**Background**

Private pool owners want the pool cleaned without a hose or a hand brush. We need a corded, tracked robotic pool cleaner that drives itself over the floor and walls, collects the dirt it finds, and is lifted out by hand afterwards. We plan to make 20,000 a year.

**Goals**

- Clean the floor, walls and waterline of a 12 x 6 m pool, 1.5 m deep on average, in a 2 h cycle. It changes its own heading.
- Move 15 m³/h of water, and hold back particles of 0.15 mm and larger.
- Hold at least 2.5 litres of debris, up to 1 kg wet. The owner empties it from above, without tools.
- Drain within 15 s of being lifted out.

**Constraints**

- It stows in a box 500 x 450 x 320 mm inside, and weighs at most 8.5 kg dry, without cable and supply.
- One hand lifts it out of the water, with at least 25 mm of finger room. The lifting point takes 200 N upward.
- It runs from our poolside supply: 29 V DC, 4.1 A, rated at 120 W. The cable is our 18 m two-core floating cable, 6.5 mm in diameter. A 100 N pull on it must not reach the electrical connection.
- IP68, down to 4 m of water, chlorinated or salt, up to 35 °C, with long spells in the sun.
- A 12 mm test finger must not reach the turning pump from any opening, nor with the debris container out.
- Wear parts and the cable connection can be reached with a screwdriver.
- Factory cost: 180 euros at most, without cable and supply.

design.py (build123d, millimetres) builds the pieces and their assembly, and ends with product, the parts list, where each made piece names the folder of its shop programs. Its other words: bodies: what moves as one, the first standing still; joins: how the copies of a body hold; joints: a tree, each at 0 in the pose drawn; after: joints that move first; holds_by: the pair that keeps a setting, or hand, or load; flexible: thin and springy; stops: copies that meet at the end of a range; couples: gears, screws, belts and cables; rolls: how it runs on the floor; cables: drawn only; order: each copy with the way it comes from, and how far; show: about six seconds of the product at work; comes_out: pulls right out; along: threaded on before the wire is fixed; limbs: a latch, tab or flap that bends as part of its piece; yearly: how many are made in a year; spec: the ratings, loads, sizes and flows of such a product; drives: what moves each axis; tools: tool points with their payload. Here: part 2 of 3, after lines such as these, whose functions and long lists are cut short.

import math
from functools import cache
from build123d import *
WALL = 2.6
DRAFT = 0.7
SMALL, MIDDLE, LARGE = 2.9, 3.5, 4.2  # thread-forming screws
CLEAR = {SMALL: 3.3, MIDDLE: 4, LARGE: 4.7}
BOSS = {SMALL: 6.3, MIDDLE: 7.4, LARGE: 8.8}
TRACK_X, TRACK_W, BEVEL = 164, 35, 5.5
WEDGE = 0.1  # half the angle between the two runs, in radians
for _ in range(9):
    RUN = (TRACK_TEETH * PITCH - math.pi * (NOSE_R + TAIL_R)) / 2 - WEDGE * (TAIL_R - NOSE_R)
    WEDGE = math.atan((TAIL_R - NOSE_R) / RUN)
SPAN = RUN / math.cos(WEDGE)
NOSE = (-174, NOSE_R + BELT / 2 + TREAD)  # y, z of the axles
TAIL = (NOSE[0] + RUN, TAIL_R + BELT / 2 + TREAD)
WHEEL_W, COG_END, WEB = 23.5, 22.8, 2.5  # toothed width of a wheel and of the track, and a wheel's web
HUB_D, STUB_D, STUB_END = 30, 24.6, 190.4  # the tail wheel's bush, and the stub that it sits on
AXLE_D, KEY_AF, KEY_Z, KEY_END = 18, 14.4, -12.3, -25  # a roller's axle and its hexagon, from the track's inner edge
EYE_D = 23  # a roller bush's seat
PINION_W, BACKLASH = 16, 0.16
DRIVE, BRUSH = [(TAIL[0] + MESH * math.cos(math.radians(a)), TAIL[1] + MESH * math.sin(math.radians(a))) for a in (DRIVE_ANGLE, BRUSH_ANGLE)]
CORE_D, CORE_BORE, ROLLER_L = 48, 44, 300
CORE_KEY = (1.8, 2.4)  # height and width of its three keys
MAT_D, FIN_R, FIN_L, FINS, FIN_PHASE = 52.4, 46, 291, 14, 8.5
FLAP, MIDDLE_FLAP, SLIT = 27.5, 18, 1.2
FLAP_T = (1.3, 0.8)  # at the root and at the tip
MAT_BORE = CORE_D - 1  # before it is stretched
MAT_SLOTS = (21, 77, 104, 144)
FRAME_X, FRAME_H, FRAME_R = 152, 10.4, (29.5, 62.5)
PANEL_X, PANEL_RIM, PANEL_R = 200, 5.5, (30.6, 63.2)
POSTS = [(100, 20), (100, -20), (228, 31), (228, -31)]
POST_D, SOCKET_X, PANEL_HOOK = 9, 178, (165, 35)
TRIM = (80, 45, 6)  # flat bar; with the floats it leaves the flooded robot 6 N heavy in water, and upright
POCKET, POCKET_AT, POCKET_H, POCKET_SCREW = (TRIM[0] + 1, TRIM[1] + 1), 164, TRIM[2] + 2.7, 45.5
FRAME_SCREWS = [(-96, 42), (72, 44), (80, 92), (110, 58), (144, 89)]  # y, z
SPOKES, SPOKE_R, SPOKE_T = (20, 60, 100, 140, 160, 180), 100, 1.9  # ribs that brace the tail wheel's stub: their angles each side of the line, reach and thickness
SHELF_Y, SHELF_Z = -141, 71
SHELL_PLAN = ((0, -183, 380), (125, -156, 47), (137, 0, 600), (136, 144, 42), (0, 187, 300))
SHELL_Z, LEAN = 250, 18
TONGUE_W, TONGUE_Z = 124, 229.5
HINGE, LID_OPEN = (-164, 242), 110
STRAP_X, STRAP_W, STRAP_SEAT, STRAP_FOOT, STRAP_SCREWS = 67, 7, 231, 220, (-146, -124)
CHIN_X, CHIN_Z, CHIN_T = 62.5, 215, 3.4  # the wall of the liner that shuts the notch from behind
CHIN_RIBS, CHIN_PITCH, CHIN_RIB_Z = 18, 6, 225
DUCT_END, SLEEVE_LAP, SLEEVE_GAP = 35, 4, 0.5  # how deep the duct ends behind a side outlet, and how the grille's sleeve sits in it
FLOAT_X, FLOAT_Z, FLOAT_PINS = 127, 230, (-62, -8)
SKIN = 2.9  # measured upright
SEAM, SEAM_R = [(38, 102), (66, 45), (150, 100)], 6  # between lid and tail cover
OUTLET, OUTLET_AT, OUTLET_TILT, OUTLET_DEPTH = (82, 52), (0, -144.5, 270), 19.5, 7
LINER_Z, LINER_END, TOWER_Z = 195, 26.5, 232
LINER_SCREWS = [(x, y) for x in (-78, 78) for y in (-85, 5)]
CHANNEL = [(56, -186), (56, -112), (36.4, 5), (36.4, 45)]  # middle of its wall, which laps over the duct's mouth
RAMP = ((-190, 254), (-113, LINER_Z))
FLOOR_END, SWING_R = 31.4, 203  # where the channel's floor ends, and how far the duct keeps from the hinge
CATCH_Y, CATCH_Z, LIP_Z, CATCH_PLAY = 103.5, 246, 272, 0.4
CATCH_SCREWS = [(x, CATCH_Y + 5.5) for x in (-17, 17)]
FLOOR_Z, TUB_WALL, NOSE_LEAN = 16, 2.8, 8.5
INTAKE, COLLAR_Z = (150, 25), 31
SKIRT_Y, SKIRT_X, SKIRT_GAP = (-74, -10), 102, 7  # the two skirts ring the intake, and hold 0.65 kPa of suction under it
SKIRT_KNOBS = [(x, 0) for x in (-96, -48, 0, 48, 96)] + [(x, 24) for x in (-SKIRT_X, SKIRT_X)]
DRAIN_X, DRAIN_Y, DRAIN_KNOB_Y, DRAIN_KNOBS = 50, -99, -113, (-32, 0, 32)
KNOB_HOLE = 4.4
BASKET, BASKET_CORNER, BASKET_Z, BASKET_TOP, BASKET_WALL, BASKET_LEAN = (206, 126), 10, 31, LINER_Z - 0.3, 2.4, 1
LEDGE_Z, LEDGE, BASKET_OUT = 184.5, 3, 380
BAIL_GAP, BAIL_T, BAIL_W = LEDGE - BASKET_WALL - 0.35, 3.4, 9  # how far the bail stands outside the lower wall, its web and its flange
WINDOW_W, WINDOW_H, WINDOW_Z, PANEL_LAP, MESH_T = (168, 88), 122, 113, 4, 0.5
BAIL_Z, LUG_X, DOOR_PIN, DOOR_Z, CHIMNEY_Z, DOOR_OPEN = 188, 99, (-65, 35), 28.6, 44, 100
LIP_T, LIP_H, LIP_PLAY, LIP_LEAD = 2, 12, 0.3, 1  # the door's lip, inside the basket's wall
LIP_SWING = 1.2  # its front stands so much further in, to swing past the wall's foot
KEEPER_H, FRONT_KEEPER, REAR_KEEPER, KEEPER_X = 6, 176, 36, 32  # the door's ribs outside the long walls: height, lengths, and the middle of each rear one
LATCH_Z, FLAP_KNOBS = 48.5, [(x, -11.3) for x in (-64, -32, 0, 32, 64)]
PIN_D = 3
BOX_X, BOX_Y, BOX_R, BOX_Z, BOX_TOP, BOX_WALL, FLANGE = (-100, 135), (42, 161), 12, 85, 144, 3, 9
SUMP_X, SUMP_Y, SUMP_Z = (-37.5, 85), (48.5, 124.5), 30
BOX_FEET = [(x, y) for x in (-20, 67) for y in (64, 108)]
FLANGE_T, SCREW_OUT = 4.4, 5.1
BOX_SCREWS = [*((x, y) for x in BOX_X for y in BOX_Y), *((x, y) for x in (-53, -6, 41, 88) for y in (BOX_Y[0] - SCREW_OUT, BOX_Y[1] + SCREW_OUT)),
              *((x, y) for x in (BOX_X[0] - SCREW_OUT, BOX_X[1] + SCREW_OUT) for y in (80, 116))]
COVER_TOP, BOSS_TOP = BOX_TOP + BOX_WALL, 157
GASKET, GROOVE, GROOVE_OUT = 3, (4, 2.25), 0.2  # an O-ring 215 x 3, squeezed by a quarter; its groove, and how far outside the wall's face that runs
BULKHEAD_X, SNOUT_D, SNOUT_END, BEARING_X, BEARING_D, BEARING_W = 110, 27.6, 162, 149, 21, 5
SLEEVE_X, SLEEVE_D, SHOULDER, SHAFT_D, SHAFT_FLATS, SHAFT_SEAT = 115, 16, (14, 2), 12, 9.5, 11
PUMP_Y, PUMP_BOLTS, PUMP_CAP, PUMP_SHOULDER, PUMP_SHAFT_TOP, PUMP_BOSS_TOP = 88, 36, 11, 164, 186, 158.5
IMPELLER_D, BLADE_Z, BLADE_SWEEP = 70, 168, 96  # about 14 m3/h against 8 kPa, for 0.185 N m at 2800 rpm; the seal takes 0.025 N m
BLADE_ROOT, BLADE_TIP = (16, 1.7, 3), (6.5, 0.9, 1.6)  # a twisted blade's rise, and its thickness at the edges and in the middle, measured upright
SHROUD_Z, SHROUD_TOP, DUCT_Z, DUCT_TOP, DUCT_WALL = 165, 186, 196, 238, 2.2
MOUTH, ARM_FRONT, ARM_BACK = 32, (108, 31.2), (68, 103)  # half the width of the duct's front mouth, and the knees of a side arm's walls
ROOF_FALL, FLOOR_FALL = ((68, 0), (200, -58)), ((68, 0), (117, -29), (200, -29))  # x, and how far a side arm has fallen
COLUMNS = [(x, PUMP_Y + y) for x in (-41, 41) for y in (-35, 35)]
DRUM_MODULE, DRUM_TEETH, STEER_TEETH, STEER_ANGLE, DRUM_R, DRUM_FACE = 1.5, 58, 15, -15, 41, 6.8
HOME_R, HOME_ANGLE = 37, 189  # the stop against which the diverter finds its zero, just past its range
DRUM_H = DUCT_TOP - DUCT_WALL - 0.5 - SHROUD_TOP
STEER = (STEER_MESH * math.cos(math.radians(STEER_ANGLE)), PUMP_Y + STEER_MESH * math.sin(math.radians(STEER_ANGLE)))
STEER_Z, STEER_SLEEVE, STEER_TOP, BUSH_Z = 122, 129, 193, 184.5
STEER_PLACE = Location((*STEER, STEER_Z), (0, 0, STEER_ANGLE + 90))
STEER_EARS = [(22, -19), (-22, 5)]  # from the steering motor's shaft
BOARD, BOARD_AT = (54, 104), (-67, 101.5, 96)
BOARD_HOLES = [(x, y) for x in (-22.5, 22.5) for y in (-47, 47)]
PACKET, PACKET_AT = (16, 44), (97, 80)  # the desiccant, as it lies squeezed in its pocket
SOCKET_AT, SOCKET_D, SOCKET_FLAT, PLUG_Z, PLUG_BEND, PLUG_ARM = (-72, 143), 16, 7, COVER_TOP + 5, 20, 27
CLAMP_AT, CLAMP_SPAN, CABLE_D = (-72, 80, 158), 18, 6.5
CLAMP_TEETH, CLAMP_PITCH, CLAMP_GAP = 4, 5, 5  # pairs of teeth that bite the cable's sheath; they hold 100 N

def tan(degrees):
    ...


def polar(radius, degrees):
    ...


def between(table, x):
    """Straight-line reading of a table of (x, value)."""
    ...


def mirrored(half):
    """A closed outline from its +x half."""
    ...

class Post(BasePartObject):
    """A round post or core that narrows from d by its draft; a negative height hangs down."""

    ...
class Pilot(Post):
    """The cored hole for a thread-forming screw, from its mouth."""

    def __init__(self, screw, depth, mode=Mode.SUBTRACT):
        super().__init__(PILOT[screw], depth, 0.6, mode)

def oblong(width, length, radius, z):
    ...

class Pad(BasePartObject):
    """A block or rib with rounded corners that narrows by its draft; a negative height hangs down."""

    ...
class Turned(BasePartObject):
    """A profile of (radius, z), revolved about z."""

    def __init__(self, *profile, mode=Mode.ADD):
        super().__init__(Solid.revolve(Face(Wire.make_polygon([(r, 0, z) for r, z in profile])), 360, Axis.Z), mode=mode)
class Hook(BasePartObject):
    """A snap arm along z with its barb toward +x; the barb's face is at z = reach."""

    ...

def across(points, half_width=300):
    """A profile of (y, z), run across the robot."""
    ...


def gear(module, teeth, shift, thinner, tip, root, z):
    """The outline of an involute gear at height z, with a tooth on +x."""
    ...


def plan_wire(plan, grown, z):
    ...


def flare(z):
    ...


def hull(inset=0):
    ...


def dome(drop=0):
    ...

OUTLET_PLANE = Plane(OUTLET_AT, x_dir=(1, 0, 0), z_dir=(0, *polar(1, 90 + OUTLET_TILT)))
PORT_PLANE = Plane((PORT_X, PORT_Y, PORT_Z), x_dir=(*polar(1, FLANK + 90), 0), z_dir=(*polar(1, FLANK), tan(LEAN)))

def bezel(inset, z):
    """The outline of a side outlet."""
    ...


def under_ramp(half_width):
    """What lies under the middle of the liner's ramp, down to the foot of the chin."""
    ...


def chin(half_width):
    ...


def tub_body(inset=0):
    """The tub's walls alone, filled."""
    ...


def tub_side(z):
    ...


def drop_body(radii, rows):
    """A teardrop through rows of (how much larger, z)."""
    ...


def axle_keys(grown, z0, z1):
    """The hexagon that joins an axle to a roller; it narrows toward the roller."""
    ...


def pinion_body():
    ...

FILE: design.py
def make_drive_pinion():
    with BuildPart() as bore:
        Post(SHAFT_D + 0.3, SHAFT_SEAT, 0.55)
        Pad(SHAFT_FLATS + 0.3, 20, SHAFT_SEAT, draft=0.55, mode=Mode.INTERSECT)
    with BuildPart() as pinion:
        add(pinion_body())
        add(bore.part, mode=Mode.SUBTRACT)
        with Locations((-7.7, 0, 0), (7.7, 0, 0)):  # cored between the places where the flats bear
            Post(3, SHAFT_SEAT, 0.55, mode=Mode.SUBTRACT)
        Turned((0, 0), (2.2, 0), (2.2, SHAFT_SEAT + WEB), (7.5, SHAFT_SEAT + WEB), (7.6, PINION_W), (0, PINION_W), mode=Mode.SUBTRACT)
    return pinion.part


def make_wheel_bush():
    top, less = STUB_END - TRACK_X - 0.4, (STUB_END - TRACK_X) * tan(0.6)
    with BuildPart() as bush:
        Turned((STUB_D / 2 + 0.5, -1.6), (18, -1.6), (18, -0.6), (17.6, 1.7), (HUB_D / 2, 1.7), (HUB_D / 2 - less + 0.02, top - 0.6), (HUB_D / 2 - less - 0.6, top), (STUB_D / 2 + 0.14 - less, top), (STUB_D / 2 + 0.15, -1.1))
    return bush.part


def make_wheel_cap():
    with BuildPart() as cap:
        Turned((CLEAR[LARGE] / 2, -4), (8.9, -4), (9.4, -3.5), (9.45, 0), (21, 0), (21, 1.4), (20, 2.4), (7.2, 2.4), (7, -1.5), (CLEAR[LARGE] / 2, -1.5))
    return cap.part


def make_roller_bush():
    start, bore, seat = FRAME_X - TRACK_X + 0.2, AXLE_D / 2 + 0.22, EYE_D / 2
    with BuildPart() as bush:
        Turned((bore - 0.12, start), (seat - 0.6, start), (seat - 0.1, start + 0.5), (seat, -1.6), (13.5, -1.6), (13.5, -0.3), (bore + 0.4, -0.3), (bore, -0.7))
    return bush.part


def make_roller_core():
    with BuildPart() as core:
        with BuildSketch():
            Circle(CORE_D / 2)
            Circle(CORE_BORE / 2, mode=Mode.SUBTRACT)
            with PolarLocations(CORE_BORE / 2, 3):
                Rectangle(2 * CORE_KEY[0], CORE_KEY[1])
        extrude(amount=ROLLER_L / 2, both=True)
    return core.part


def make_roller_end():
    face, seat = KEY_Z - 0.1, ROLLER_L / 2 - TRACK_X
    rim = CORE_BORE / 2 - 0.05  # acrylic adhesive fills the rest
    with BuildPart() as end:
        Turned((0, face), (MAT_D / 2 - 0.6, face), (MAT_D / 2, face - 0.6), (MAT_D / 2, seat), (rim, seat), (rim - 0.16, seat - 14), (rim - 0.8, seat - 15), (rim - 3.2, seat - 15), (rim - 3.4, seat - 0.8),
               (10.4, seat - 0.8), (10.2, KEY_END - 2.4), (BOSS[LARGE] / 2, KEY_END - 2.4), (BOSS[LARGE] / 2 - 0.15, KEY_END - 14), (0, KEY_END - 14))
        with PolarLocations(CORE_BORE / 2, 3):  # for the core's keys
            with Locations((0, 0, seat)):
                Pad(2 * CORE_KEY[0] + 0.1, CORE_KEY[1] + 0.1, -15, draft=-0.55, mode=Mode.SUBTRACT)
        add(axle_keys(0.05, KEY_END, face), mode=Mode.SUBTRACT)
        with PolarLocations(16, 6):  # the roller floods through these; full of air it would float the robot
            Cylinder(2.25, 2 * (1 - seat), mode=Mode.SUBTRACT)
        with Locations((0, 0, KEY_END)):
            Pilot(LARGE, -14)
    return end.part


def make_mat():
    step, (root, tip) = 360 / FINS, FLAP_T
    edges = [MIDDLE_FLAP / 2 + k * FLAP for k in range(5)]
    with BuildPart() as fin:
        with BuildSketch():
            Polygon((MAT_D / 2 - 0.6, -root / 2), (FIN_R, -tip / 2), (FIN_R, tip / 2), (MAT_D / 2 - 0.6, root / 2), align=None)
        extrude(amount=FIN_L / 2, both=True)
        with Locations(*((MAT_D / 2 + 11.5, 0, side * z) for z in edges for side in (-1, 1))):
            Box(20, 4, SLIT, mode=Mode.SUBTRACT)
    with BuildPart() as slots:
        with BuildSketch(Plane.YZ.offset(CORE_D / 2 - 1)):
            with Locations(*((0, side * z) for z in MAT_SLOTS for side in (-1, 1))):
                SlotOverall(7.6, 2.2)
        extrude(amount=6)
    with BuildPart() as mat:
        Cylinder(MAT_D / 2, ROLLER_L)
        with Locations(*((MAT_D / 2, 0, side * (z - 9)) for z in MAT_SLOTS for side in (-1, 1))):
            Box(0.9, 4.4, 9)
        Cylinder(MAT_BORE / 2, ROLLER_L, mode=Mode.SUBTRACT)
        add([*slots.solids(), *(Rot(0, 0, k * step) * slot for slot in slots.solids().sort_by(Axis.Z)[::7] for k in range(2, FINS, 2))], mode=Mode.SUBTRACT)
        with BuildSketch(Plane.YZ):
            with GridLocations(2 * polar(MAT_D / 2, step / 2)[1], FIN_L + 4, 2, 2):
                Circle(0.9)
        extrude(amount=MAT_D, mode=Mode.SUBTRACT)
        add([Rot(0, 0, (k + 0.5) * step) * fin.part for k in range(FINS)])
    return mat.part


AXLE_LINE = Location((*NOSE, 0), (0, 0, math.degrees(WEDGE)))  # on a side frame, whose x and y are the robot's y and z


@cache
def right_frame():
    plate, top = FRAME_X + 2.5, FRAME_X + FRAME_H
    with BuildPart() as tray:
        add(drop_body(FRAME_R, [(0, FRAME_X), (-FRAME_H * tan(DRAFT), top)]))
        add(drop_body(FRAME_R, [(-2.4, plate), (-2.2, top)]), mode=Mode.SUBTRACT)
    with BuildPart() as fittings:
        with Locations(*((*place, plate) for place in POSTS)):
            Post(POST_D + 4.6, SOCKET_X - plate)
        with Locations((POCKET_AT, 0, plate)):
            Pad(POCKET[0] + 4.4, POCKET[1] + 4.4, POCKET_H - 2.5, 4)
            with Locations((-POCKET_SCREW, 0), (POCKET_SCREW, 0)):
                Post(BOSS[MIDDLE], POCKET_H - 2.5)
        for start, end in ((12, POCKET_AT - POCKET_SCREW - 3), (POCKET_AT + POCKET_SCREW + 3, SPAN - 11)):
            with Locations(((start + end) / 2, 0, plate)):
                Pad(end - start, 1.6, 6)
        with Locations(*((along, 0, plate) for along in (46, 256))):
            Pad(1.6, 2 * (FRAME_R[0] + 46 * math.tan(WEDGE)) - 3, 6)
    with BuildPart() as spokes:
        with Locations(*(Location((SPAN, 0, plate), (0, 0, angle)) for angle in sorted({side * a % 360 for a in SPOKES for side in (-1, 1)}))):
            with Locations(((SPOKE_R + STUB_D / 2) / 2, 0)):
                Pad(SPOKE_R - STUB_D / 2, SPOKE_T, top - plate)
        add(drop_body(FRAME_R, [(-1, plate), (-1, top)]), mode=Mode.INTERSECT)
    with BuildPart() as pockets:
        with Locations(*((*place, SOCKET_X) for place in POSTS)):
            Post(POST_D + 0.3, plate - SOCKET_X, 0.6)
        with Locations((POCKET_AT, 0, plate)):
            Pad(*POCKET, POCKET_H, 1.2, -DRAFT)
            with Locations((-POCKET_SCREW, 0, POCKET_H - 2.5), (POCKET_SCREW, 0, POCKET_H - 2.5)):
                Pilot(MIDDLE, -POCKET_H, Mode.ADD)
        with Locations(*((PANEL_HOOK[0], side * (PANEL_HOOK[1] - 2), plate) for side in (-1, 1))):
            Box(13.4, 4.2, 6)
    with BuildPart() as shelf:  # it closes the corner between roller and tub
        with Locations((SHELF_Y + 20, SHELF_Z + 1.2, FRAME_X + 2)):
            Pad(40, 2.5, -42, draft=0.55)
        add(Plane.YZ.location.inverse() * tub_body(-0.5), mode=Mode.SUBTRACT)
    with BuildPart() as frame:
        add([AXLE_LINE * solid for solid in (tray.part, *fittings.solids(), *spokes.solids())] + [shelf.solids().sort_by(SortBy.VOLUME)[-1]])
        with Locations((*NOSE, plate), (*BRUSH, plate)):
            Post(EYE_D + 5, top - plate)
        with Locations((*DRIVE, plate)):
            Post(SNOUT_D + 4.6, 4)
        with Locations((*TAIL, plate)):
            Post(STUB_D + 5, top - plate)
            Post(STUB_D + 2 * (TRACK_X - plate) * tan(0.6), STUB_END - plate, 0.6)
        for y, z in FRAME_SCREWS:
            with Locations((y, z, FRAME_X)):
                Post(BOSS[LARGE], tub_side(z) + 0.06 - FRAME_X)
                Post(BOSS[LARGE], 9)
        add([AXLE_LINE * solid for solid in pockets.solids()], mode=Mode.SUBTRACT)
        with Locations((*NOSE, top), (*BRUSH, top)):
            Post(EYE_D - 0.02, -FRAME_H, 0.55, mode=Mode.SUBTRACT)
        with Locations((*DRIVE, FRAME_X)):
            Post(SNOUT_D + 0.4, FRAME_H, mode=Mode.SUBTRACT)
        with Locations((*TAIL, STUB_END)):  # the stub is hollow from both ends, with the cap's boss in it
            Turned((0, 0), (9.6, 0), (9.55, -4.1), (0, -4.1), mode=Mode.SUBTRACT)
            Turned((BOSS[LARGE] / 2, -6.5), (9.6, -6.5), (9.95, top - 2.4 - STUB_END), (12, top - 4 - STUB_END), (12.2, -40), (0, -40), (0, -19), (BOSS[LARGE] / 2 - 0.15, -19), mode=Mode.SUBTRACT)
            with Locations((0, 0, -4.1)):
                Pilot(LARGE, -16)
        with Locations(*((y, z, tub_side(z)) for y, z in FRAME_SCREWS)):
            Pilot(LARGE, 16)
    return frame.part


def make_right_frame():
    return right_frame()


def make_left_frame():
    return mirror(right_frame(), Plane.XY)


def make_pocket_cover():
    with BuildPart() as cover:
        with BuildSketch():
            RectangleRounded(POCKET[0] + 4.4, POCKET[1] + 4.4, 4)
            SlotCenterToCenter(2 * POCKET_SCREW, 10)
            with Locations((-POCKET_SCREW, 0), (POCKET_SCREW, 0)):
                Circle(CLEAR[MIDDLE] / 2, mode=Mode.SUBTRACT)
        extrude(amount=2.2)
    return cover.part


def make_trim_weight():
    with BuildPart() as weight:
        Pad(*TRIM, draft=0)
    return weight.part


def make_side_panel():
    back = -WALL
    with BuildPart() as panel:
        add(drop_body(PANEL_R, [(0, -PANEL_RIM), (-0.06, -1.3), (-0.45, -0.4), (-1.4, 0)]))
        add(drop_body(PANEL_R, [(-2, -PANEL_RIM), (-2.2, back)]), mode=Mode.SUBTRACT)
        for along, radius in ((0, 20), (SPAN, 26), (SPAN, 48)):
            with Locations((along, 0)):
                Turned((radius - 0.7, back), (radius - 0.65, -PANEL_RIM), (radius + 0.65, -PANEL_RIM), (radius + 0.7, back))
        with Locations((SPAN / 2 - 3, 0, back)):
            Pad(SPAN - 46, 1.4, -PANEL_RIM - back)
        for along, across_ in POSTS[::2]:
            with Locations((along, 0, back)):
                Pad(1.4, 2 * across_ - 7, -12)
        with Locations(*((*place, back) for place in POSTS)):  # they stand on the sockets' mouths and reach into them
            Turned((5.35, 0), (5.15, SOCKET_X - PANEL_X - back), (POST_D / 2, SOCKET_X - PANEL_X - back), (POST_D / 2 - 0.1, SOCKET_X - PANEL_X - 7), (POST_D / 2 - 0.5, SOCKET_X - PANEL_X - 7.5), (3.1, SOCKET_X - PANEL_X - 7.5), (2.85, 0))
        for side in (-1, 1):
            with Locations(Plane((PANEL_HOOK[0], side * PANEL_HOOK[1], back), x_dir=(0, side, 0), z_dir=(0, 0, -1))):
                Hook(12, 1.5, PANEL_X + back - FRAME_X + 0.1, lean=0.9)
    return panel.part


# Under the lid
def make_liner():
    (y0, z0), (y1, z1) = RAMP
    side, rear = CHANNEL[0][0], CHANNEL[-1][1]
    eye = STRAP_X - STRAP_W / 2 - 0.3 - side
    with BuildPart() as channel:
        for s in (-1, 1):
            ends = [Wire.make_polygon([*((s * (x - half), y, z) for x, y in CHANNEL), *((s * (x + half), y, z) for x, y in CHANNEL[::-1])]) for half, z in ((1.45, LINER_Z), (0.55, 285))]
            add(Solid.make_loft(ends, ruled=True))
        with Locations(*((s * 35.6, -141.8, LINER_Z) for s in (-1, 1))):  # they hold the top grille in the lid
            add(Solid.make_loft([oblong(3, 24, 0, 0), oblong(1.4, 22, 0, 75)], ruled=True) & Pos(0, 141.8, -LINER_Z) * OUTLET_PLANE.location * Solid.make_box(200, 200, 100, Plane((-100, -100, -102.05 - OUTLET_DEPTH))))
        add(across([(y0, z0), (y1, z1), (y1 + 1, z1 + 2), (y0, z0 + 2.8)], side))
        add(across([(y0 - 5, z0), (y0, z0), (y1, z1), (y1, 150), (y0 - 5, 150)]), mode=Mode.SUBTRACT)
        add(across([(rear, LINER_Z), (rear + 2, LINER_Z), (rear + 2, 285), (rear - 1, 285)]), mode=Mode.SUBTRACT)
        add(dome(SKIN + 0.15), mode=Mode.INTERSECT)
        add(hull(WALL + 0.3), mode=Mode.INTERSECT)
    with BuildPart() as cheeks:  # they carry the chin against its stops
        with Locations(*((s * (side - 0.6), -165, CHIN_Z) for s in (-1, 1))):
            Pad(2.1, 70, 35, draft=-0.6)
        add(under_ramp(side + 2), mode=Mode.INTERSECT)
        add(hull(WALL + 1), mode=Mode.INTERSECT)
    with BuildPart() as ribs:  # on the chin, under the tongue
        face, low, high = flare(CHIN_RIB_Z) - (WALL + 0.3) / math.cos(math.radians(LEAN)), CHIN_RIB_Z - 1, TONGUE_Z - 0.3
        with Locations((0, -185, low)):
            with GridLocations(CHIN_PITCH, 0, CHIN_RIBS, 1):
                Pad(1.6, 20, high - low)
        add(Solid.make_loft([plan_wire(SHELL_PLAN, face, low), plan_wire(SHELL_PLAN, face - 0.1, high + 1)], ruled=True), mode=Mode.INTERSECT)
        add(hull(WALL + 2), mode=Mode.SUBTRACT)
    with BuildPart() as liner:
        with BuildSketch(Plane.XY.offset(LINER_Z)):
            with Locations((0, (y1 + LINER_END) / 2)):
                RectangleRounded(BASKET[0] + 16, LINER_END - y1, 20)
            with Locations((0, LINER_END)):
                Rectangle(2 * CHANNEL[-1][0], 2 * (FLOOR_END - LINER_END))
        extrude(amount=2.2)
        add([channel.part, cheeks.part, chin(CHIN_X)])
        add(ribs.solids())
        with Locations(*((x, y, LINER_Z) for x, y in LINER_SCREWS)):
            Post(14, TOWER_Z - LINER_Z, 1)
            Post(9.4, TOWER_Z - LINER_Z - 2.4, 1, mode=Mode.SUBTRACT)
            Cylinder(CLEAR[MIDDLE] / 2, 80, mode=Mode.SUBTRACT)
        for s in (-1, 1):
            with Locations((s * (side + eye / 2), HINGE[0], HINGE[1] - 3.4)):
                Pad(eye, 6.8, 6.8)
            with Locations(Plane((s * side, *HINGE), z_dir=(s, 0, 0))):
                Cylinder(PIN_D / 2 + 0.12, 20, mode=Mode.SUBTRACT)
    return liner.part


def make_hinge_strap():
    """Its x and y are the robot's y and z."""
    (y, z), (near, far), foot = HINGE, STRAP_SCREWS, (STRAP_SEAT + STRAP_FOOT) / 2
    with BuildPart() as strap:
        with BuildSketch() as profile:
            Polygon((y - 2.4, z), (y - 2.4, STRAP_FOOT), (far + 3.6, STRAP_FOOT), (far + 3.6, STRAP_SEAT), (y + 2.4, STRAP_SEAT), (y + 2.4, z), align=None)
            knee = profile.vertices().filter_by_position(Axis.X, y - 3, y + 3).sort_by(Axis.Y)[:2]
            fillet(knee[0], 12)
            fillet(knee[1], 4)
            with Locations(HINGE):
                Circle(3.2)
        extrude(amount=STRAP_W / 2, both=True, taper=0.55)
        for side in (-1, 1):  # pockets leave a web between two flanges
            for start, end in ((y + 2.5, near - 3.2), (near + 3.2, far - 3.2)):
                with Locations(((start + end) / 2, foot, side * 1.2)):
                    Pad(end - start, STRAP_SEAT - STRAP_FOOT - 4.8, side * 3, 2.5, -1, mode=Mode.SUBTRACT)
        with Locations(HINGE):
            Cylinder(PIN_D / 2 - 0.02, 20, mode=Mode.SUBTRACT)
        with Locations(*((along, foot) for along in STRAP_SCREWS)):
            Cylinder(CLEAR[SMALL] / 2, 14, rotation=(90, 0, 0), mode=Mode.SUBTRACT)
    return strap.part


def make_lid_catch():
    front, under, top = SEAM[0][1] - 2.7, LIP_Z + CATCH_PLAY, LIP_Z + 3.4
    with BuildPart() as catch:
        with Locations((0, CATCH_Y + 4.5, CATCH_Z)):
            Pad(43, 10.5, 2.2, 2, 0)
        add(Solid.make_loft([Pos(0, y) * oblong(width, thick, 0, z) for width, thick, y, z in ((23, 1.9, CATCH_Y + 0.2, CATCH_Z), (22.5, 1.7, CATCH_Y - 0.2, under))], ruled=True))
        add(across([(front, under), (CATCH_Y + 7, under), (CATCH_Y + 7, top - 1.2), (CATCH_Y + 3, top - 0.1), (front + 2.8, top - 0.1), (front, under + 0.5)], 11.25))
        with Locations(*((x, y, CATCH_Z) for x, y in CATCH_SCREWS)):
            Cylinder(CLEAR[SMALL] / 2, 6, mode=Mode.SUBTRACT)
    return catch.part


def make_float():
    """Centred between the two blades that it is pushed on."""
    with BuildPart() as foam:
        add(Solid.make_loft([Pos(x, 0) * oblong(width, length, 4, z) for x, width, length, z in ((6, 28, 112, -50), (-1, 12.6, 108, 0))], ruled=True))
        with GridLocations(0, FLOAT_PINS[1] - FLOAT_PINS[0], 1, 2):
            Pad(2, 11.6, -30, 0.8, mode=Mode.SUBTRACT)
    return foam.part


# Basket, about its own middle
def basket_half(z, which):
    return BASKET[which] / 2 - (LEDGE_Z - z) * tan(BASKET_LEAN)


def octagon(grown, z, front_in=0):
    x, y, cut = basket_half(z, 0) + grown, basket_half(z, 1) + grown, BASKET_CORNER + grown * 0.59
    return Wire.make_polygon(mirrored([(x - cut, front_in - y, z), (x, front_in + cut - y, z), (x, y - cut, z), (x - cut, y, z)]))


def basket_body(grown, z0, z1):
    return Solid.make_loft([octagon(grown, z0), octagon(grown, z1)], ruled=True)


def window_planes(which):
    """On the inside of the long (0) or short (1) walls, z pointing out."""
    turns = (90, 270) if which == 0 else (0, 180)
    wall = Plane((basket_half(WINDOW_Z, 1 - which) - BASKET_WALL, 0, WINDOW_Z), x_dir=(0, 1, 0), z_dir=(*polar(1, -BASKET_LEAN)[:1], 0, polar(1, -BASKET_LEAN)[1]))
    return [Rot(0, 0, turn) * wall.location for turn in turns]


def basket_window(which):
    with BuildPart() as window:
        with Locations((0, 0, -1)):
            Pad(WINDOW_W[which], WINDOW_H, BASKET_WALL + 2, draft=-BASKET_LEAN - 0.6)
    return window.solid()


def make_basket():
    (y, z), rear = DOOR_PIN, basket_half(LATCH_Z, 1)
    with BuildPart() as basket:
        add([basket_body(0, BASKET_Z, LEDGE_Z), basket_body(LEDGE, LEDGE_Z - BASKET_WALL, BASKET_TOP)])
        for s in (-1, 1):  # lugs: the basket stands on all four, and the door turns in the front pair
            with Locations(*(Plane((x, s * (basket_half(z, 1) - BASKET_CORNER - 1), z), x_dir=(1, 0, 0), z_dir=(0, s, 0)) for x in (-LUG_X, LUG_X))):
                Pad(2.7, 2 * (z - BASKET_Z), BASKET_CORNER + 5 - y - basket_half(z, 1), draft=0.55)
        add([basket_body(-BASKET_WALL, BASKET_Z, LEDGE_Z), basket_body(LEDGE - BASKET_WALL, LEDGE_Z, BASKET_TOP)], mode=Mode.SUBTRACT)
        add(across([(rear - 1, LATCH_Z - 3.4), (rear + 1.5, LATCH_Z - 0.8), (rear + 1.5, LATCH_Z), (rear - 1, LATCH_Z)], 9))
        for which in (0, 1):
            with Locations(*window_planes(which)):
                add(basket_window(which), mode=Mode.SUBTRACT)
        with BuildSketch(Plane.YZ):
            with Locations(DOOR_PIN, (0, BAIL_Z)):
                Circle(PIN_D / 2 + 0.12)
        extrude(amount=120, both=True, mode=Mode.SUBTRACT)
    return basket.part


def bail_ring(width, high):
    """A ring round the basket's mouth, that wide, from the ledge up."""
    outer = Solid.make_loft([octagon(BAIL_GAP, LEDGE_Z), octagon(BAIL_GAP - 0.3, 2 * BAIL_Z - LEDGE_Z - 0.4)], ruled=True)
    return (outer - basket_body(BAIL_GAP - width, LEDGE_Z, BASKET_TOP)) & Solid.make_box(300, 300, high - LEDGE_Z, Plane((-150, -150, LEDGE_Z)))


def make_bail():
    """An angle section all round, so that its legs don't fold inward under a full basket."""
    eye = BAIL_Z - LEDGE_Z - 0.2
    with BuildPart() as eyes:
        with Locations((0, 0, LEDGE_Z)):
            Pad(BASKET[0] + 10, 2 * eye + 0.4, 8)
        add(bail_ring(BAIL_W, BASKET_TOP), mode=Mode.INTERSECT)
    with BuildPart() as bail:
        add([bail_ring(BAIL_T, BASKET_TOP), bail_ring(BAIL_W, LEDGE_Z + 2.6), eyes.part])
        with BuildSketch(Plane.YZ):  # the front half of the ring, rounded about its pins
            with Locations((-40, BAIL_Z)):
                Rectangle(80, 10)
            with Locations((0, BAIL_Z)):
                Circle(eye)
                Circle(PIN_D / 2 - 0.02, mode=Mode.SUBTRACT)
        extrude(amount=120, both=True, mode=Mode.INTERSECT)
    return bail.part


def door_lip():
    """It stiffens the door, and laps the basket's wall so that no dirt passes under it."""
    with BuildPart() as lip:
        with BuildSketch():
            add(Face(octagon(-BASKET_WALL - LIP_PLAY, BASKET_Z, LIP_SWING)).moved(Pos(0, 0, -BASKET_Z)))
            offset(amount=-LIP_T, kind=Kind.INTERSECTION, mode=Mode.SUBTRACT)
        extrude(amount=LIP_H, taper=DRAFT)
        chamfer(lip.faces().sort_by(Axis.Z)[-1].outer_wire().edges(), LIP_LEAD)
    return lip.part


def door_keeper(length):
    """It keeps the foot of a long wall, on its -y side, from bulging away from the lip."""
    with BuildPart() as keeper:
        Pad(length, LIP_T, KEEPER_H)
        chamfer(keeper.edges().group_by(Axis.Z)[-1].sort_by(Axis.Y)[0], LIP_LEAD)
    return keeper.part


def make_door():
    (y, z), ear, rear = DOOR_PIN, LUG_X - 2.9, basket_half(LATCH_Z, 1) + 1.7
    top, keeper_y = BASKET_Z - 0.1, basket_half(z, 1) + LIP_PLAY + LIP_T / 2
    width, length = (v + 5.8 for v in INTAKE)
    stop = [(y + dy, z + dz) for dy, dz in (polar(r, math.degrees(math.asin(4 / r)) + DOOR_OPEN + more) for r, more in ((8, 0), (6, 0), (6, 28), (8, 36)))]
    with BuildPart() as door:
        with BuildSketch(Plane.XY.offset(DOOR_Z)):
            add(Face(octagon(0, BASKET_Z)).moved(Pos(0, 0, -BASKET_Z)))
            with Locations((0, y + 8)):
                Rectangle(2 * ear + 2.4, 16)
            with Locations((0, rear)):
                Rectangle(2 * KEEPER_X + REAR_KEEPER + 2, 10)
        extrude(amount=top - DOOR_Z)
        with Locations((0, 0, top)):
            add(door_lip())
            with Locations((-KEEPER_X, keeper_y), (KEEPER_X, keeper_y)):
                add(door_keeper(REAR_KEEPER))
            with Locations(Location((0, -keeper_y), (0, 0, 180))):
                add(door_keeper(FRONT_KEEPER))
        with Locations((0, 0, DOOR_Z)):
            Pad(width + 4.4, length + 4.4, CHIMNEY_Z - DOOR_Z, 6)
            Pad(width, length, CHIMNEY_Z - DOOR_Z - 2.4, 4, mode=Mode.SUBTRACT)
            with Locations((0, 2.8)):
                Box(INTAKE[0], INTAKE[1] - 4.4, 40, mode=Mode.SUBTRACT)
            with Locations(*FLAP_KNOBS):
                Cylinder(KNOB_HOLE / 2, 40, mode=Mode.SUBTRACT)
            with Locations((-ear, y - 2.7), (ear, y - 2.7)):
                Pad(2.4, 11.6, z + 6.6 - DOOR_Z)
            with Locations((3 - ear, y), (ear - 3, y)):  # seats of the pins
                Pad(5, 4.8, z + 2.6 - DOOR_Z)
        for s in (-1, 1):
            add(Pos(s * (LUG_X - 1), 0) * across(stop, 1.9))
        with Locations(Location((0, rear, DOOR_Z), (0, 0, -90))):  # the catch, over a window for its barb
            with Locations((0.8, 0)):
                Box(2.4, 17, 6, mode=Mode.SUBTRACT)
            Hook(16, 1.9, LATCH_Z + 0.1 - DOOR_Z, 1.6, 3, -0.6)
        with BuildSketch(Plane.YZ):
            with Locations(DOOR_PIN):
                Circle(PIN_D / 2 - 0.02)
        extrude(amount=120, both=True, mode=Mode.SUBTRACT)
    return door.part


def filter_mesh(which):
    with BuildPart() as mesh:
        with BuildSketch(Plane.XY.offset(-BASKET_WALL)):
            RectangleRounded(WINDOW_W[which] - 2, WINDOW_H - 2, 2)
        extrude(amount=MESH_T)
    return mesh.part


def filter_frame(which, panes):
    """Its flange lies inside the basket's wall, and four barbs snap over the window's edge."""
    width, height = WINDOW_W[which] - 0.4, WINDOW_H - 0.4
    barbs = [Location((s * width / 2, y), (0, 0, 90 - s * 90)) for s in (-1, 1) for y in (-40, 40)]
    with BuildPart() as frame:
        Pad(width + 2 * PANEL_LAP, height + 2 * PANEL_LAP, -BASKET_WALL, 2, 0)
        Pad(width, height, BASKET_WALL, draft=0)
        Pad(width - 3.6, height - 3.6, BASKET_WALL, draft=0, mode=Mode.SUBTRACT)
        with GridLocations((width - 5) / panes, (height - 5) / 2, panes, 2):
            Box((width - 5) / panes - 3, (height - 5) / 2 - 3, 10, mode=Mode.SUBTRACT)
        with Locations(*barbs):
            Hook(10, 1.6, BASKET_WALL + 0.1, 0.7, lean=0)
            with Locations((0.75, 0, BASKET_WALL + 0.1)):
                Pad(1.5, 11, -5, draft=-1, mode=Mode.SUBTRACT)
        add(filter_mesh(which), mode=Mode.SUBTRACT)
    return frame.part


def make_long_mesh():
    return filter_mesh(0)


def make_short_mesh():
    return filter_mesh(1)


def make_long_filter():
    return filter_frame(0, 4)


def make_short_filter():
    return filter_frame(1, 3)


# Rubber flaps: they lie under z = 0, and their knobs are pulled up through a wall
def knob(wall):
    Turned((0, 0), (KNOB_HOLE / 2, 0), (KNOB_HOLE / 2, wall), (3, wall), (3, wall + 0.6), (1.2, wall + 3.4), (0, wall + 3.4))


def make_intake_flap():
    with BuildPart() as flap:
        Pad(INTAKE[0] + 8, INTAKE[1] + 9, -1.5, 5, 0)
        with Locations(*((x, -y) for x, y in FLAP_KNOBS)):
            knob(2.4)
    return flap.part


def make_drain_flap():
    with BuildPart() as flap:
        with Locations((0, 10.5)):
            Pad(94, 31, -1.5, 3, 0)
        with Locations(*((x, 0) for x in DRAIN_KNOBS)):
            knob(TUB_WALL)
    return flap.part


def make_skirt():
    """Its ends turn toward the other skirt, and nearly meet it."""
    leg = (SKIRT_Y[1] - SKIRT_Y[0]) / 2 - 0.5
    with BuildPart() as skirt:
        Pad(2 * SKIRT_X + 12, 12, -2, 2, 0)
        with Locations((0, -4.8)):
            Pad(2 * SKIRT_X + 4.2, 2.2, SKIRT_GAP - FLOOR_Z, draft=1.5)
        with GridLocations(2 * SKIRT_X, 0, 2, 1):
            with Locations((0, leg / 2)):
                Pad(12, leg, -2, draft=0)
        with GridLocations(2 * SKIRT_X + 2, 0, 2, 1):
            with Locations((0, (leg - 5.9) / 2)):
                Pad(2.2, leg + 5.9, SKIRT_GAP - FLOOR_Z, draft=1.5)
        with Locations(*SKIRT_KNOBS):
            knob(TUB_WALL)
    return skirt.part


# Motor unit
def box_plan(xs, ys, grown, z):
    return oblong(xs[1] - xs[0] + 2 * grown, ys[1] - ys[0] + 2 * grown, max(BOX_R + grown, 1), z).moved(Pos(sum(xs) / 2, sum(ys) / 2))


def box_body(xs, ys, grown, z0, z1, draft=DRAFT):
    """A tray that has its plan at the box's top, and narrows below by its draft."""
    return Solid.make_loft([box_plan(xs, ys, grown - (BOX_TOP - z) * tan(draft), z) for z in (z0, z1)], ruled=True)


def box_slab(grown, z0, z1):
    return Solid.extrude(Face(box_plan(BOX_X, BOX_Y, grown, z0)), (0, 0, z1 - z0))


def drive_axis(x):
    """On the drive shaft, with z pointing out of the box and x up."""
    return Plane((x, *DRIVE), x_dir=(0, 0, 1), z_dir=(1, 0, 0)).location


def make_motor_box():
    floor, (bx, by, bz) = BOX_Z + BOX_WALL, BOARD_AT
    outer, inner = box_body(BOX_X, BOX_Y, 0, BOX_Z, BOX_TOP), box_body(BOX_X, BOX_Y, -BOX_WALL, floor, BOX_TOP)
    groove = box_slab(GROOVE_OUT + GROOVE[0] / 2, BOX_TOP - GROOVE[1], BOX_TOP) - box_slab(GROOVE_OUT - GROOVE[0] / 2, BOX_TOP - GROOVE[1], BOX_TOP)
    with BuildPart() as box:
        add(outer.fillet(5, outer.edges().group_by(Axis.Z)[0]))
        add([box_slab(FLANGE, BOX_TOP - FLANGE_T, BOX_TOP), box_body(SUMP_X, SUMP_Y, 0, SUMP_Z, floor - 1)])
        with Locations(*((x, y, BOX_TOP - 1) for x, y in BOX_SCREWS)):
            Post(BOSS[MIDDLE], -11)
        with Locations(*((x, y, SUMP_Z) for x, y in BOX_FEET)):
            Post(BOSS[LARGE], FLOOR_Z + TUB_WALL - SUMP_Z)
        with Locations(drive_axis(BOX_X[1] - 2)):
            Post(SNOUT_D, SNOUT_END - BOX_X[1] + 2, 0.55)
        add([inner.fillet(2, inner.edges().group_by(Axis.Z)[0]), box_body(SUMP_X, SUMP_Y, -BOX_WALL, SUMP_Z + BOX_WALL, floor + 1), groove], mode=Mode.SUBTRACT)
        with Locations(*((BULKHEAD_X + 1.5 + dx, y, floor - 1) for dx in (-2.6, 2.6) for y in (BOX_Y[0] + 4, BOX_Y[1] - 4))):  # grooves for the bulkhead
            Pad(2.1, 4, 22, draft=0.55)
        with Locations((*PACKET_AT, floor)):
            Pad(PACKET[0] + 3.6, PACKET[1] + 3.6, 6, 3.8)
            Pad(PACKET[0] - 0.16, PACKET[1] - 0.16, 6, 2, -0.55, mode=Mode.SUBTRACT)
        with Locations(*((bx + x, by + y, bz) for x, y in BOARD_HOLES)):
            Post(BOSS[SMALL], floor - 0.5 - bz, -DRAFT)
            Pilot(SMALL, floor - 0.5 - bz)
        with Locations(*((x, y, BOX_TOP) for x, y in BOX_SCREWS)):
            Pilot(MIDDLE, -13)
        with Locations(*((x, y, FLOOR_Z + TUB_WALL) for x, y in BOX_FEET)):
            Pilot(LARGE, 12)
        with Locations(drive_axis(BEARING_X)):  # seats of a 6801 bearing and a 12 x 22 x 7 seal
            mouth = SNOUT_END - BEARING_X
            Turned((0, -19), (9.55, -19), (9.75, 0), (BEARING_D / 2 - 0.01, 0), (BEARING_D / 2 - 0.01, BEARING_W), (11, BEARING_W + 0.5), (11, mouth - 0.5), (11.3, mouth), (0, mouth), mode=Mode.SUBTRACT)
    return box.part


def make_gasket():
    """An O-ring, as it lies in its groove."""
    path = box_plan(BOX_X, BOX_Y, GROOVE_OUT, 0)
    with BuildPart() as gasket:
        with BuildSketch(Plane(path @ 0, z_dir=path % 0)):
            Circle(GASKET / 2)
        sweep(path=path)
    return gasket.part

def seal_boss(bore, shaft):
    """A boss on the cover for a seal that is pressed in from the dry side."""
    top = BOSS_TOP - BOX_TOP
    Turned((0, 0), (bore / 2 + 3, 0), (bore / 2 + 2.85, top - 1), (bore / 2 + 1.9, top), (0, top))
    Turned((0, 0), (bore / 2 + 0.4, 0), (bore / 2 + 0.06, 0.6), (bore / 2, top - 9.6), (bore / 2, top - 2.5), (shaft / 2 + 0.15, top - 2.5), (shaft / 2 + 0.15, top), (0, top), mode=Mode.SUBTRACT)


PUMP_SCREWS = [(x, PUMP_Y + y) for x, y in (polar(PUMP_BOLTS, 45 + 90 * k) for k in range(4))]
STEER_SCREWS = [tuple((STEER_PLACE * Pos(ear)).position)[:2] for ear in STEER_EARS]
CLAMP_SCREWS = [(CLAMP_AT[0] + s * CLAMP_SPAN / 2, CLAMP_AT[1]) for s in (-1, 1)]


def make_box_cover():
    with BuildPart() as cover:
        add(box_body(BOX_X, BOX_Y, 0, BOX_TOP + 1, COVER_TOP + 5, -1))  # a rim that keeps the gasket squeezed between the screws
        add(box_body(BOX_X, BOX_Y, -2.2, BOX_TOP + 1, COVER_TOP + 5), mode=Mode.SUBTRACT)
        add(box_slab(FLANGE, BOX_TOP, COVER_TOP))
        with Locations(*((x, sum(BOX_Y) / 2, COVER_TOP) for x in (-52, 0, 53, 92, 118))):  # ribs against 0.5 bar of water
            Pad(2.2, BOX_Y[1] - BOX_Y[0] - 2, 8.5)
        with Locations((0, PUMP_Y, COVER_TOP)):  # vanes that keep fingers out of the pump's inlet
            with PolarLocations(39.5, 36, 10):
                Pad(5, 1.8, SHROUD_Z - COVER_TOP - 0.5, draft=0.55)
        with Locations((0, PUMP_Y, BOX_TOP)):
            seal_boss(22, 8)
        with Locations((*STEER, BOX_TOP)):
            seal_boss(16, 6)
        with Locations((*STEER, BUSH_Z)):  # a tower for the steering shaft's bush; it is packed with grease down to the seal
            Post(12.4, BOSS_TOP - BUSH_Z, -DRAFT)
            Turned((0, 0), (4.3, 0), (3.97, -0.4), (3.97, -7.5), (3.7, -7.5), (3.5, BOSS_TOP - BUSH_Z - 3), (0, BOSS_TOP - BUSH_Z - 3), mode=Mode.SUBTRACT)
        for places, top in ((COLUMNS, BOSS_TOP), (PUMP_SCREWS, PUMP_BOSS_TOP)):
            with Locations(*((x, y, COVER_TOP) for x, y in places)):
                Post(BOSS[MIDDLE], top - COVER_TOP)
        with Locations(*((x, y, BOX_TOP) for x, y in STEER_SCREWS)):
            Post(BOSS[MIDDLE], STEER_Z + 2.4 - BOX_TOP)
        with Locations(*((x, y, COVER_TOP) for x, y in CLAMP_SCREWS)):
            Post(BOSS[MIDDLE], CLAMP_AT[2] - COVER_TOP - 0.5)
        with Locations((*CLAMP_AT[:2], COVER_TOP)):  # the cable lies on these teeth
            with GridLocations(0, CLAMP_PITCH, 1, CLAMP_TEETH):
                Pad(CLAMP_SPAN - 4, 2.2, CLAMP_AT[2] - CLAMP_GAP / 2 - COVER_TOP)
        for places, mouth, end in ((COLUMNS, BOSS_TOP, COVER_TOP - 0.8), (CLAMP_SCREWS, CLAMP_AT[2] - 0.5, COVER_TOP - 0.8), (PUMP_SCREWS, BOX_TOP, PUMP_BOSS_TOP - 2.2), (STEER_SCREWS, STEER_Z + 2.4, BOX_TOP - 1)):
            with Locations(*((x, y, mouth) for x, y in places)):
                Pilot(MIDDLE, end - mouth)
        with BuildSketch(Plane.XY.offset(BOX_TOP)):
            with Locations(*BOX_SCREWS):
                Circle(CLEAR[MIDDLE] / 2)
            with Locations(SOCKET_AT):  # for a panel socket M16 x 1.5, with a flat that clocks it
                Circle(SOCKET_D / 2 + 0.15)
                with Locations((SOCKET_FLAT + 1.15, 0)):
                    Rectangle(2, SOCKET_D, mode=Mode.SUBTRACT)
        extrude(amount=BOX_WALL, mode=Mode.SUBTRACT)
    return cover.part


def make_cable_clamp():
    """From the face that bears on its bosses, half a millimetre under the cable's middle."""
    length, roof, bite = CLAMP_TEETH * CLAMP_PITCH, CABLE_D / 2 + 0.8, CLAMP_GAP / 2 + 0.5
    with BuildPart() as clamp:
        with BuildSketch():
            SlotCenterToCenter(CLAMP_SPAN, 10)
        extrude(amount=3)
        Pad(CABLE_D + 4.6, length, roof + 3, draft=1)
        Pad(CABLE_D + 0.9, length + 1, roof, draft=4, mode=Mode.SUBTRACT)
        with Locations((0, 0, roof)):
            with GridLocations(0, CLAMP_PITCH, 1, CLAMP_TEETH):
                Pad(CABLE_D + 2, 2.4, bite - roof, draft=10)
        with GridLocations(CLAMP_SPAN, 0, 2, 1):
            Cylinder(CLEAR[MIDDLE] / 2, 12, mode=Mode.SUBTRACT)
    return clamp.part


def make_bulkhead():
    """Its x and y are the robot's y and z."""
    low, high = BOX_Z + BOX_WALL, BOX_TOP - 0.1
    edge = [BOX_WALL + 0.15 + (BOX_TOP - z) * tan(DRAFT) for z in (low, high)]
    with BuildPart() as bulkhead:
        with BuildSketch() as outline:
            Polygon((BOX_Y[0] + edge[0], low), (BOX_Y[1] - edge[0], low), (BOX_Y[1] - edge[1], high), (BOX_Y[0] + edge[1], high), align=None)
            chamfer(outline.vertices(), 2.2)
            with Locations((80, 116)):
                RectangleRounded(46, 32, 8, mode=Mode.SUBTRACT)
            with Locations(DRIVE):
                Circle(11.05, mode=Mode.SUBTRACT)
                with PolarLocations(14, 4, 45):
                    Circle(1.65, mode=Mode.SUBTRACT)
        extrude(amount=3)
    return bulkhead.part


DRIVE_SHAFT_L = TRACK_X + 0.5 + SHAFT_SEAT - SLEEVE_X
DRIVE_BORE, DRIVE_SET, END_TAP = 15.5, 7, 11  # depth of the bore for the motor's shaft, place of its set screw, and depth of the M4 thread


def make_drive_shaft():
    shoulder, end, r = BEARING_X - SLEEVE_X, DRIVE_SHAFT_L, SHAFT_D / 2
    with BuildPart() as shaft:
        Turned((4.31, 0), (SLEEVE_D / 2 - 0.4, 0), (SLEEVE_D / 2, 0.4), (SLEEVE_D / 2, shoulder - SHOULDER[1]), (SHOULDER[0] / 2, shoulder - SHOULDER[1]), (SHOULDER[0] / 2, shoulder),
               (r, shoulder), (r, end - 1), (r - 0.6, end), (2, end), (2, end - END_TAP), (1.65, end - END_TAP), (1.65, end - END_TAP - 2),
               (0, end - END_TAP - 3), (0, DRIVE_BORE + 2.9), (4.01, DRIVE_BORE + 0.5), (4.01, 0.3))
        with Locations(*((s * (SHAFT_FLATS / 2 + 2), 0, end - SHAFT_SEAT / 2 + 0.4) for s in (-1, 1))):
            Box(4, SHAFT_D, SHAFT_SEAT + 1.2, mode=Mode.SUBTRACT)
        with Locations((5, 0, DRIVE_SET)):
            Cylinder(2, 10, rotation=(0, 90, 0), mode=Mode.SUBTRACT)
    return shaft.part


STEER_SHAFT_L, STEER_SLEEVE_L, STEER_BORE, STEER_SET, STEER_FLAT = STEER_TOP - STEER_SLEEVE, 17.8, 14.3, 7, 5


def make_steering_shaft():
    end = STEER_SHAFT_L
    with BuildPart() as shaft:
        Turned((3.31, 0), (5.6, 0), (6, 0.4), (6, STEER_SLEEVE_L - 0.4), (5.6, STEER_SLEEVE_L), (3, STEER_SLEEVE_L), (3, end - 1), (2.4, end), (0, end), (0, STEER_BORE + 2.3), (3.01, STEER_BORE + 0.5), (3.01, 0.3))
        with Locations((0, STEER_FLAT - 1, SHROUD_TOP - STEER_SLEEVE + 5)):
            Box(6, 4, 10, mode=Mode.SUBTRACT)
        with Locations((0, 5, STEER_SET)):
            Cylinder(1.5, 10, rotation=(90, 0, 0), mode=Mode.SUBTRACT)
    return shaft.part


def make_steering_bracket():
    with BuildPart() as bracket:
        with BuildSketch():
            with Locations((0, -7)):
                Circle(20)
                with PolarLocations(15.5, 3, 30):
                    Circle(1.7, mode=Mode.SUBTRACT)
            with Locations(*STEER_EARS):
                Circle(7)
                Circle(CLEAR[MIDDLE] / 2, mode=Mode.SUBTRACT)
            Circle(6.15, mode=Mode.SUBTRACT)
        extrude(amount=2.4)
        with Locations(*((*ear, 2.4) for ear in STEER_EARS)):  # these cups centre it on the cover's posts
            foot = BOSS[MIDDLE] / 2 - (BOX_TOP - STEER_Z - 2.4) * tan(DRAFT) + 0.1
            Turned((foot, 0), (foot + 0.03, 1.8), (foot + 0.6, 2.4), (foot + 1.8, 2.4), (foot + 1.9, 0))
    return bracket.part


def make_steering_pinion():
    with BuildPart() as pinion:
        extrude(Face(gear(DRUM_MODULE, STEER_TEETH, 0.3, BACKLASH, DRUM_MODULE * (STEER_TEETH / 2 + 1.3), DRUM_MODULE * (STEER_TEETH / 2 - 0.95), 0)), DRUM_FACE, (0, 0, 1))
        Turned((5.2, 2.4), (7.6, 2.4), (7.7, DRUM_FACE), (5.1, DRUM_FACE), mode=Mode.SUBTRACT)
        with BuildSketch():
            Circle(2.97)
            with Locations((0, STEER_FLAT - 1)):
                Rectangle(8, 4, mode=Mode.SUBTRACT)
        extrude(amount=DRUM_FACE, mode=Mode.SUBTRACT)
    return pinion.part


def make_impeller():
    """From the shoulder of the pump's shaft; it lifts the water when it turns anticlockwise, seen from above."""
    hub, top, start = 6.5, PUMP_SHAFT_TOP - PUMP_SHOULDER, BLADE_Z - PUMP_SHOULDER

    def blade_z(t, profile=BLADE_ROOT, side=0):
        """A blade's camber line, or its lower (-1) or upper (1) face."""
        rise, edge, middle = profile
        return start + rise * t * (0.7 + 0.3 * t) + side * (edge + (middle - edge) * math.sin(math.pi * t)) / 2

    outline = ((hub - 1, BLADE_ROOT, -1), (IMPELLER_D / 2, BLADE_TIP, -1), (IMPELLER_D / 2, BLADE_TIP, 1), (hub - 1, BLADE_ROOT, 1))
    blade = Solid.make_loft([Wire.make_polygon([(*polar(r, -BLADE_SWEEP * k / 8), blade_z(k / 8, profile, side)) for r, profile, side in outline]) for k in range(9)])

    def ring(radius, z=None):
        """Round the hub at one height, or along the blades' roots, from which its draft runs both ways."""
        roots = [[(BLADE_SWEEP * (0.02 + 0.96 * k / 4), blade_z(0.02 + 0.96 * k / 4)) for k in range(5)]]
        roots.append([(between([(0, roots[0][-1][0]), (4, 120 + roots[0][0][0])], k), between([(0, roots[0][-1][1]), (4, roots[0][0][1])], k)) for k in range(5)])
        return Wire([Edge.make_spline([(*polar(radius, -turn - a), h if z is None else z) for a, h in stretch], parameters=list(range(5))) for turn in (0, 120, 240) for stretch in roots])

    with BuildPart() as impeller:
        add(Solid.make_loft([ring(hub - 0.4, 0), ring(hub), ring(hub - 0.4, top), ring(hub - 2, top + 2.4)], ruled=True))
        add([Rot(0, 0, 120 * k) * blade for k in range(3)])
        with BuildSketch(Plane.XY.offset(top - 2.8)) as bore:
            Circle(3.02)
            with Locations((4.52, 0)):
                Rectangle(4, 8, mode=Mode.SUBTRACT)
        extrude(bore.sketch, 2.8, mode=Mode.SUBTRACT)
        extrude(bore.sketch, 2.8 - top, taper=-0.55, mode=Mode.SUBTRACT)
        Cylinder(1.65, 80, mode=Mode.SUBTRACT)
    return impeller.part


def make_shroud():
    bore, below, above = IMPELLER_D / 2 + 0.8, SHROUD_Z - SHROUD_TOP, DUCT_Z - DUCT_WALL - SHROUD_TOP
    with BuildPart() as shroud:
        for x, y in COLUMNS:
            with Locations(Location((x, y - PUMP_Y), (0, 0, math.degrees(math.atan2(y - PUMP_Y, x))))):
                Post(9, BOSS_TOP - SHROUD_TOP)
                Post(9, above)
                with Locations((-10.5, 0)):
                    Pad(14, 2.2, below + 3)
                Turned((0, -30), (2.05, -30), (2.5, above), (0, above), mode=Mode.SUBTRACT)
        Turned((bore - 0.1, 6), (bore + 0.3, below + 3), (bore + 1.4, below), (bore + 2.35, below), (bore + 2.7, -2.4), (DRUM_R + 1, -2.4), (DRUM_R + 1, 0), (DRUM_R - 2.55, 0), (DRUM_R - 2.62, 5.4), (DRUM_R - 3.2, 6))
        with Locations(Location((*polar(HOME_R - 0.3, HOME_ANGLE), 6), (0, 0, HOME_ANGLE))):
            Pad(1.8, 6, 3)
    return shroud.part


def drum_window(depth):
    """Six panes, too low for a finger."""
    low, high, bar = DUCT_Z - SHROUD_TOP + 0.2, DRUM_H - 2.9, 2
    with BuildPart() as window:
        with Locations(Plane((0, -26, (low + high) / 2), x_dir=(1, 0, 0), z_dir=(0, -1, 0))):
            with GridLocations(28, (high - low + bar) / 3, 2, 3):
                Pad(28 - bar, (high - low + bar) / 3 - bar, depth, 2, -DRAFT)
    return window.solids()


def make_diverter():
    """From the shroud's flange; its window faces -y."""
    top, bore, ring = DRUM_H, DRUM_R - 2.3, DRUM_FACE
    with BuildPart() as drum:
        extrude(Face(gear(DRUM_MODULE, DRUM_TEETH, -0.3, BACKLASH, DRUM_MODULE * (DRUM_TEETH / 2 + 0.7), DRUM_MODULE * (DRUM_TEETH / 2 - 1.55), 0)), ring, (0, 0, 1))
        Turned((0, ring), (DRUM_R, ring), (DRUM_R - 0.45, top), (3, top), (2.97, top + 2.6), (0, top + 2.6))
        Turned((0, 0), (bore + 0.4, 0), (bore, 0.5), (bore - 0.45, top - 2.2), (1.3, top - 2.2), (1.25, top + 0.6), (0, top + 0.6), mode=Mode.SUBTRACT)
        add(drum_window(18), mode=Mode.SUBTRACT)
        with Locations((0, HOME_R + 0.6, 6.3)):  # it meets the stop on the shroud
            Pad(2, 3, top - 7.5, draft=-0.55)
    return drum.part


def duct_plan(grown, z):
    """The outline of the drum's chamber and its three arms."""
    radius, half, mouth = DRUM_R + 0.7 + grown, 27 + grown, MOUTH + grown
    (x0, y0), (x1, y1) = ARM_FRONT, ARM_BACK
    far, start = math.sqrt(radius**2 - half**2), math.degrees(math.asin(half / radius))

    def on(angle):
        return Vector(*polar(radius, angle), z) + Vector(0, PUMP_Y)

    edges = [Edge.make_three_point_arc(on(start), on(90), on(180 - start)), Edge.make_line((-mouth, 20, z), (mouth, 20, z))]
    for s in (-1, 1):
        arm = [(s * x, y, z) for x, y in ((far, PUMP_Y + half), (x1, y1 + grown), (140, y1 + grown), (140, y0 - grown), (x0, y0 - grown), (far, PUMP_Y - half))]
        front = [(s * x, y, z) for x, y in ((half, PUMP_Y - far), (mouth, 48), (mouth, 20))]
        edges += [Edge.make_line(a, b) for line in (arm, front) for a, b in zip(line, line[1:])]
        edges.append(Edge.make_three_point_arc(arm[-1], on(-90 + s * 45), front[0]))
    return Wire(edges)


@cache
def duct_body(grown, depth):
    """The duct's walls, filled: the side arms end that deep behind the outlets, and the front arm still runs into the swing of the lid."""
    beyond = PORT_PLANE * Solid.make_box(200, 200, 80, Plane((-100, -100, -depth)))
    return Solid.make_loft([duct_plan(grown + (DUCT_TOP - z) * tan(0.6), z) for z in (160, DUCT_TOP + 1)], ruled=True) - [beyond, beyond.mirror(Plane.YZ)]


def swing():
    """The room that the lid's channel needs as it opens."""
    half = MOUTH + 2 * DUCT_WALL
    return Solid.make_cylinder(SWING_R, 2 * half, Plane((-half, *HINGE), z_dir=(1, 0, 0)))


def duct_feet(z, height):
    """The four lugs that stand on the shroud's columns."""
    with BuildPart() as feet:
        with Locations(*(Location((x, y, z), (0, 0, math.degrees(math.atan2(y - PUMP_Y, x)))) * Pos(-3.6, 0) for x, y in COLUMNS)):
            Pad(17, 12, height, 4.5, 0)
    return feet.solids()


def under_duct(fall, z):
    """All that lies under the duct's level z, which falls toward the side outlets."""
    outline = mirrored([*((x, -100, z + drop) for x, drop in fall), (fall[-1][0], -100, 100)][::-1])
    return Solid.extrude(Face(Wire.make_polygon(outline)), (0, 300, 0))


def make_duct_floor():
    """Welded to the duct all round, in a shear joint along its tongues."""
    with BuildPart() as tongues:
        add(duct_body(0, DUCT_END))
        extrude(Face(duct_plan(-0.9, 160)), 60, (0, 0, 1), mode=Mode.SUBTRACT)
        with GridLocations(156, 0, 2, 1):
            Box(62, 300, 500, mode=Mode.INTERSECT)
        add(under_duct(FLOOR_FALL, DUCT_Z + 1.8), mode=Mode.INTERSECT)
    with BuildPart() as floor:
        add(duct_body(DUCT_WALL, DUCT_END))
        add(duct_feet(160, 60))
        with Locations((0, PUMP_Y, 160)):
            Post(2 * DRUM_R + 10, 60, 0)
        add(under_duct(FLOOR_FALL, DUCT_Z), mode=Mode.INTERSECT)
        add(tongues.part)
        add([under_duct(FLOOR_FALL, DUCT_Z - DUCT_WALL), swing()], mode=Mode.SUBTRACT)
        with Locations((0, FLOOR_END + 0.6, LINER_Z - 0.3)):  # the floor of the lid's channel laps over this shelf
            Pad(2 * (MOUTH + DUCT_WALL), 10, -DUCT_WALL)
        with Locations((0, PUMP_Y, DUCT_Z)):
            Cylinder(DRUM_R + 0.4, 10, mode=Mode.SUBTRACT)
        with Locations(*((x, y, DUCT_Z) for x, y in COLUMNS)):
            Cylinder(CLEAR[MIDDLE] / 2, 10, mode=Mode.SUBTRACT)
    return floor.part


def make_duct():
    socket = PORT_PLANE * Solid.make_loft([bezel(5.1 - SLEEVE_GAP, z) for z in (-DUCT_END - DUCT_WALL - 0.5, 1 - DUCT_END)], ruled=True)  # for a grille's sleeve
    with BuildPart() as duct:
        add([duct_body(DUCT_WALL, DUCT_END) & under_duct(ROOF_FALL, DUCT_TOP), *duct_feet(DUCT_Z, 2.4)])
        with Locations(*((x, y, DUCT_Z) for x, y in COLUMNS)):
            Cylinder(CLEAR[MIDDLE] / 2, 6, mode=Mode.SUBTRACT)
        add([duct_body(0, DUCT_END + DUCT_WALL) & under_duct(ROOF_FALL, DUCT_TOP - DUCT_WALL), under_duct(FLOOR_FALL, DUCT_Z), swing()], mode=Mode.SUBTRACT)
        add([socket, socket.mirror(Plane.YZ)], mode=Mode.SUBTRACT)
        with Locations((0, PUMP_Y, DUCT_TOP)):
            Cylinder(3.25, 6, mode=Mode.SUBTRACT)
    return duct.part


def make_board():
    with BuildPart() as board:
        with BuildSketch():
            RectangleRounded(*BOARD, 3)
            with Locations(*BOARD_HOLES):
                Circle(1.6, mode=Mode.SUBTRACT)
        extrude(amount=1.6)
    return board.part


# Bought parts, to their catalogue sizes
def make_drive_motor():
    with BuildPart() as motor:
        Turned((4.1, -7), (4.1, 2.5), (11, 2.5), (11, 0), (17.6, 0), (18, -0.4), (18, -39.5), (17.9, -39.5), (17.9, -95.5), (16.9, -96.5), (5.7, -96.5), (5.7, -98.5), (0, -98.5), (0, -7))
        with PolarLocations(14, 4, 45):
            Cylinder(1.5, 14, mode=Mode.SUBTRACT)
        with Locations((0, -11.8, -99), (0, 11.8, -99)):
            Box(3.2, 0.5, 7)
    return motor.part


def make_drive_output():
    with BuildPart() as shaft:
        Turned((0, -7), (4, -7), (4, 19.6), (3.6, 20), (0, 20))
        with Locations((7, 0, 12.5)):
            Box(8, 8, 15, mode=Mode.SUBTRACT)
    return shaft.part


def make_pump_motor():
    """From the face of its end cap."""
    back = -PUMP_CAP - 84
    with BuildPart() as motor:
        Turned((4.1, -8), (4.1, 2.5), (10.6, 2.5), (10.95, 2), (10.95, 0), (39.5, 0), (39.5, -PUMP_CAP), (31, -PUMP_CAP), (31, back + 4), (27, back), (13, back), (12, back - 6), (0, back - 6), (0, -8))
        with PolarLocations(PUMP_BOLTS, 4, 45):
            Cylinder(CLEAR[MIDDLE] / 2, 2 * PUMP_CAP, mode=Mode.SUBTRACT)
        with Locations((-32.5, -6, -18), (-32.5, 6, -18)):
            Box(7, 0.8, 4.8)
    return motor.part
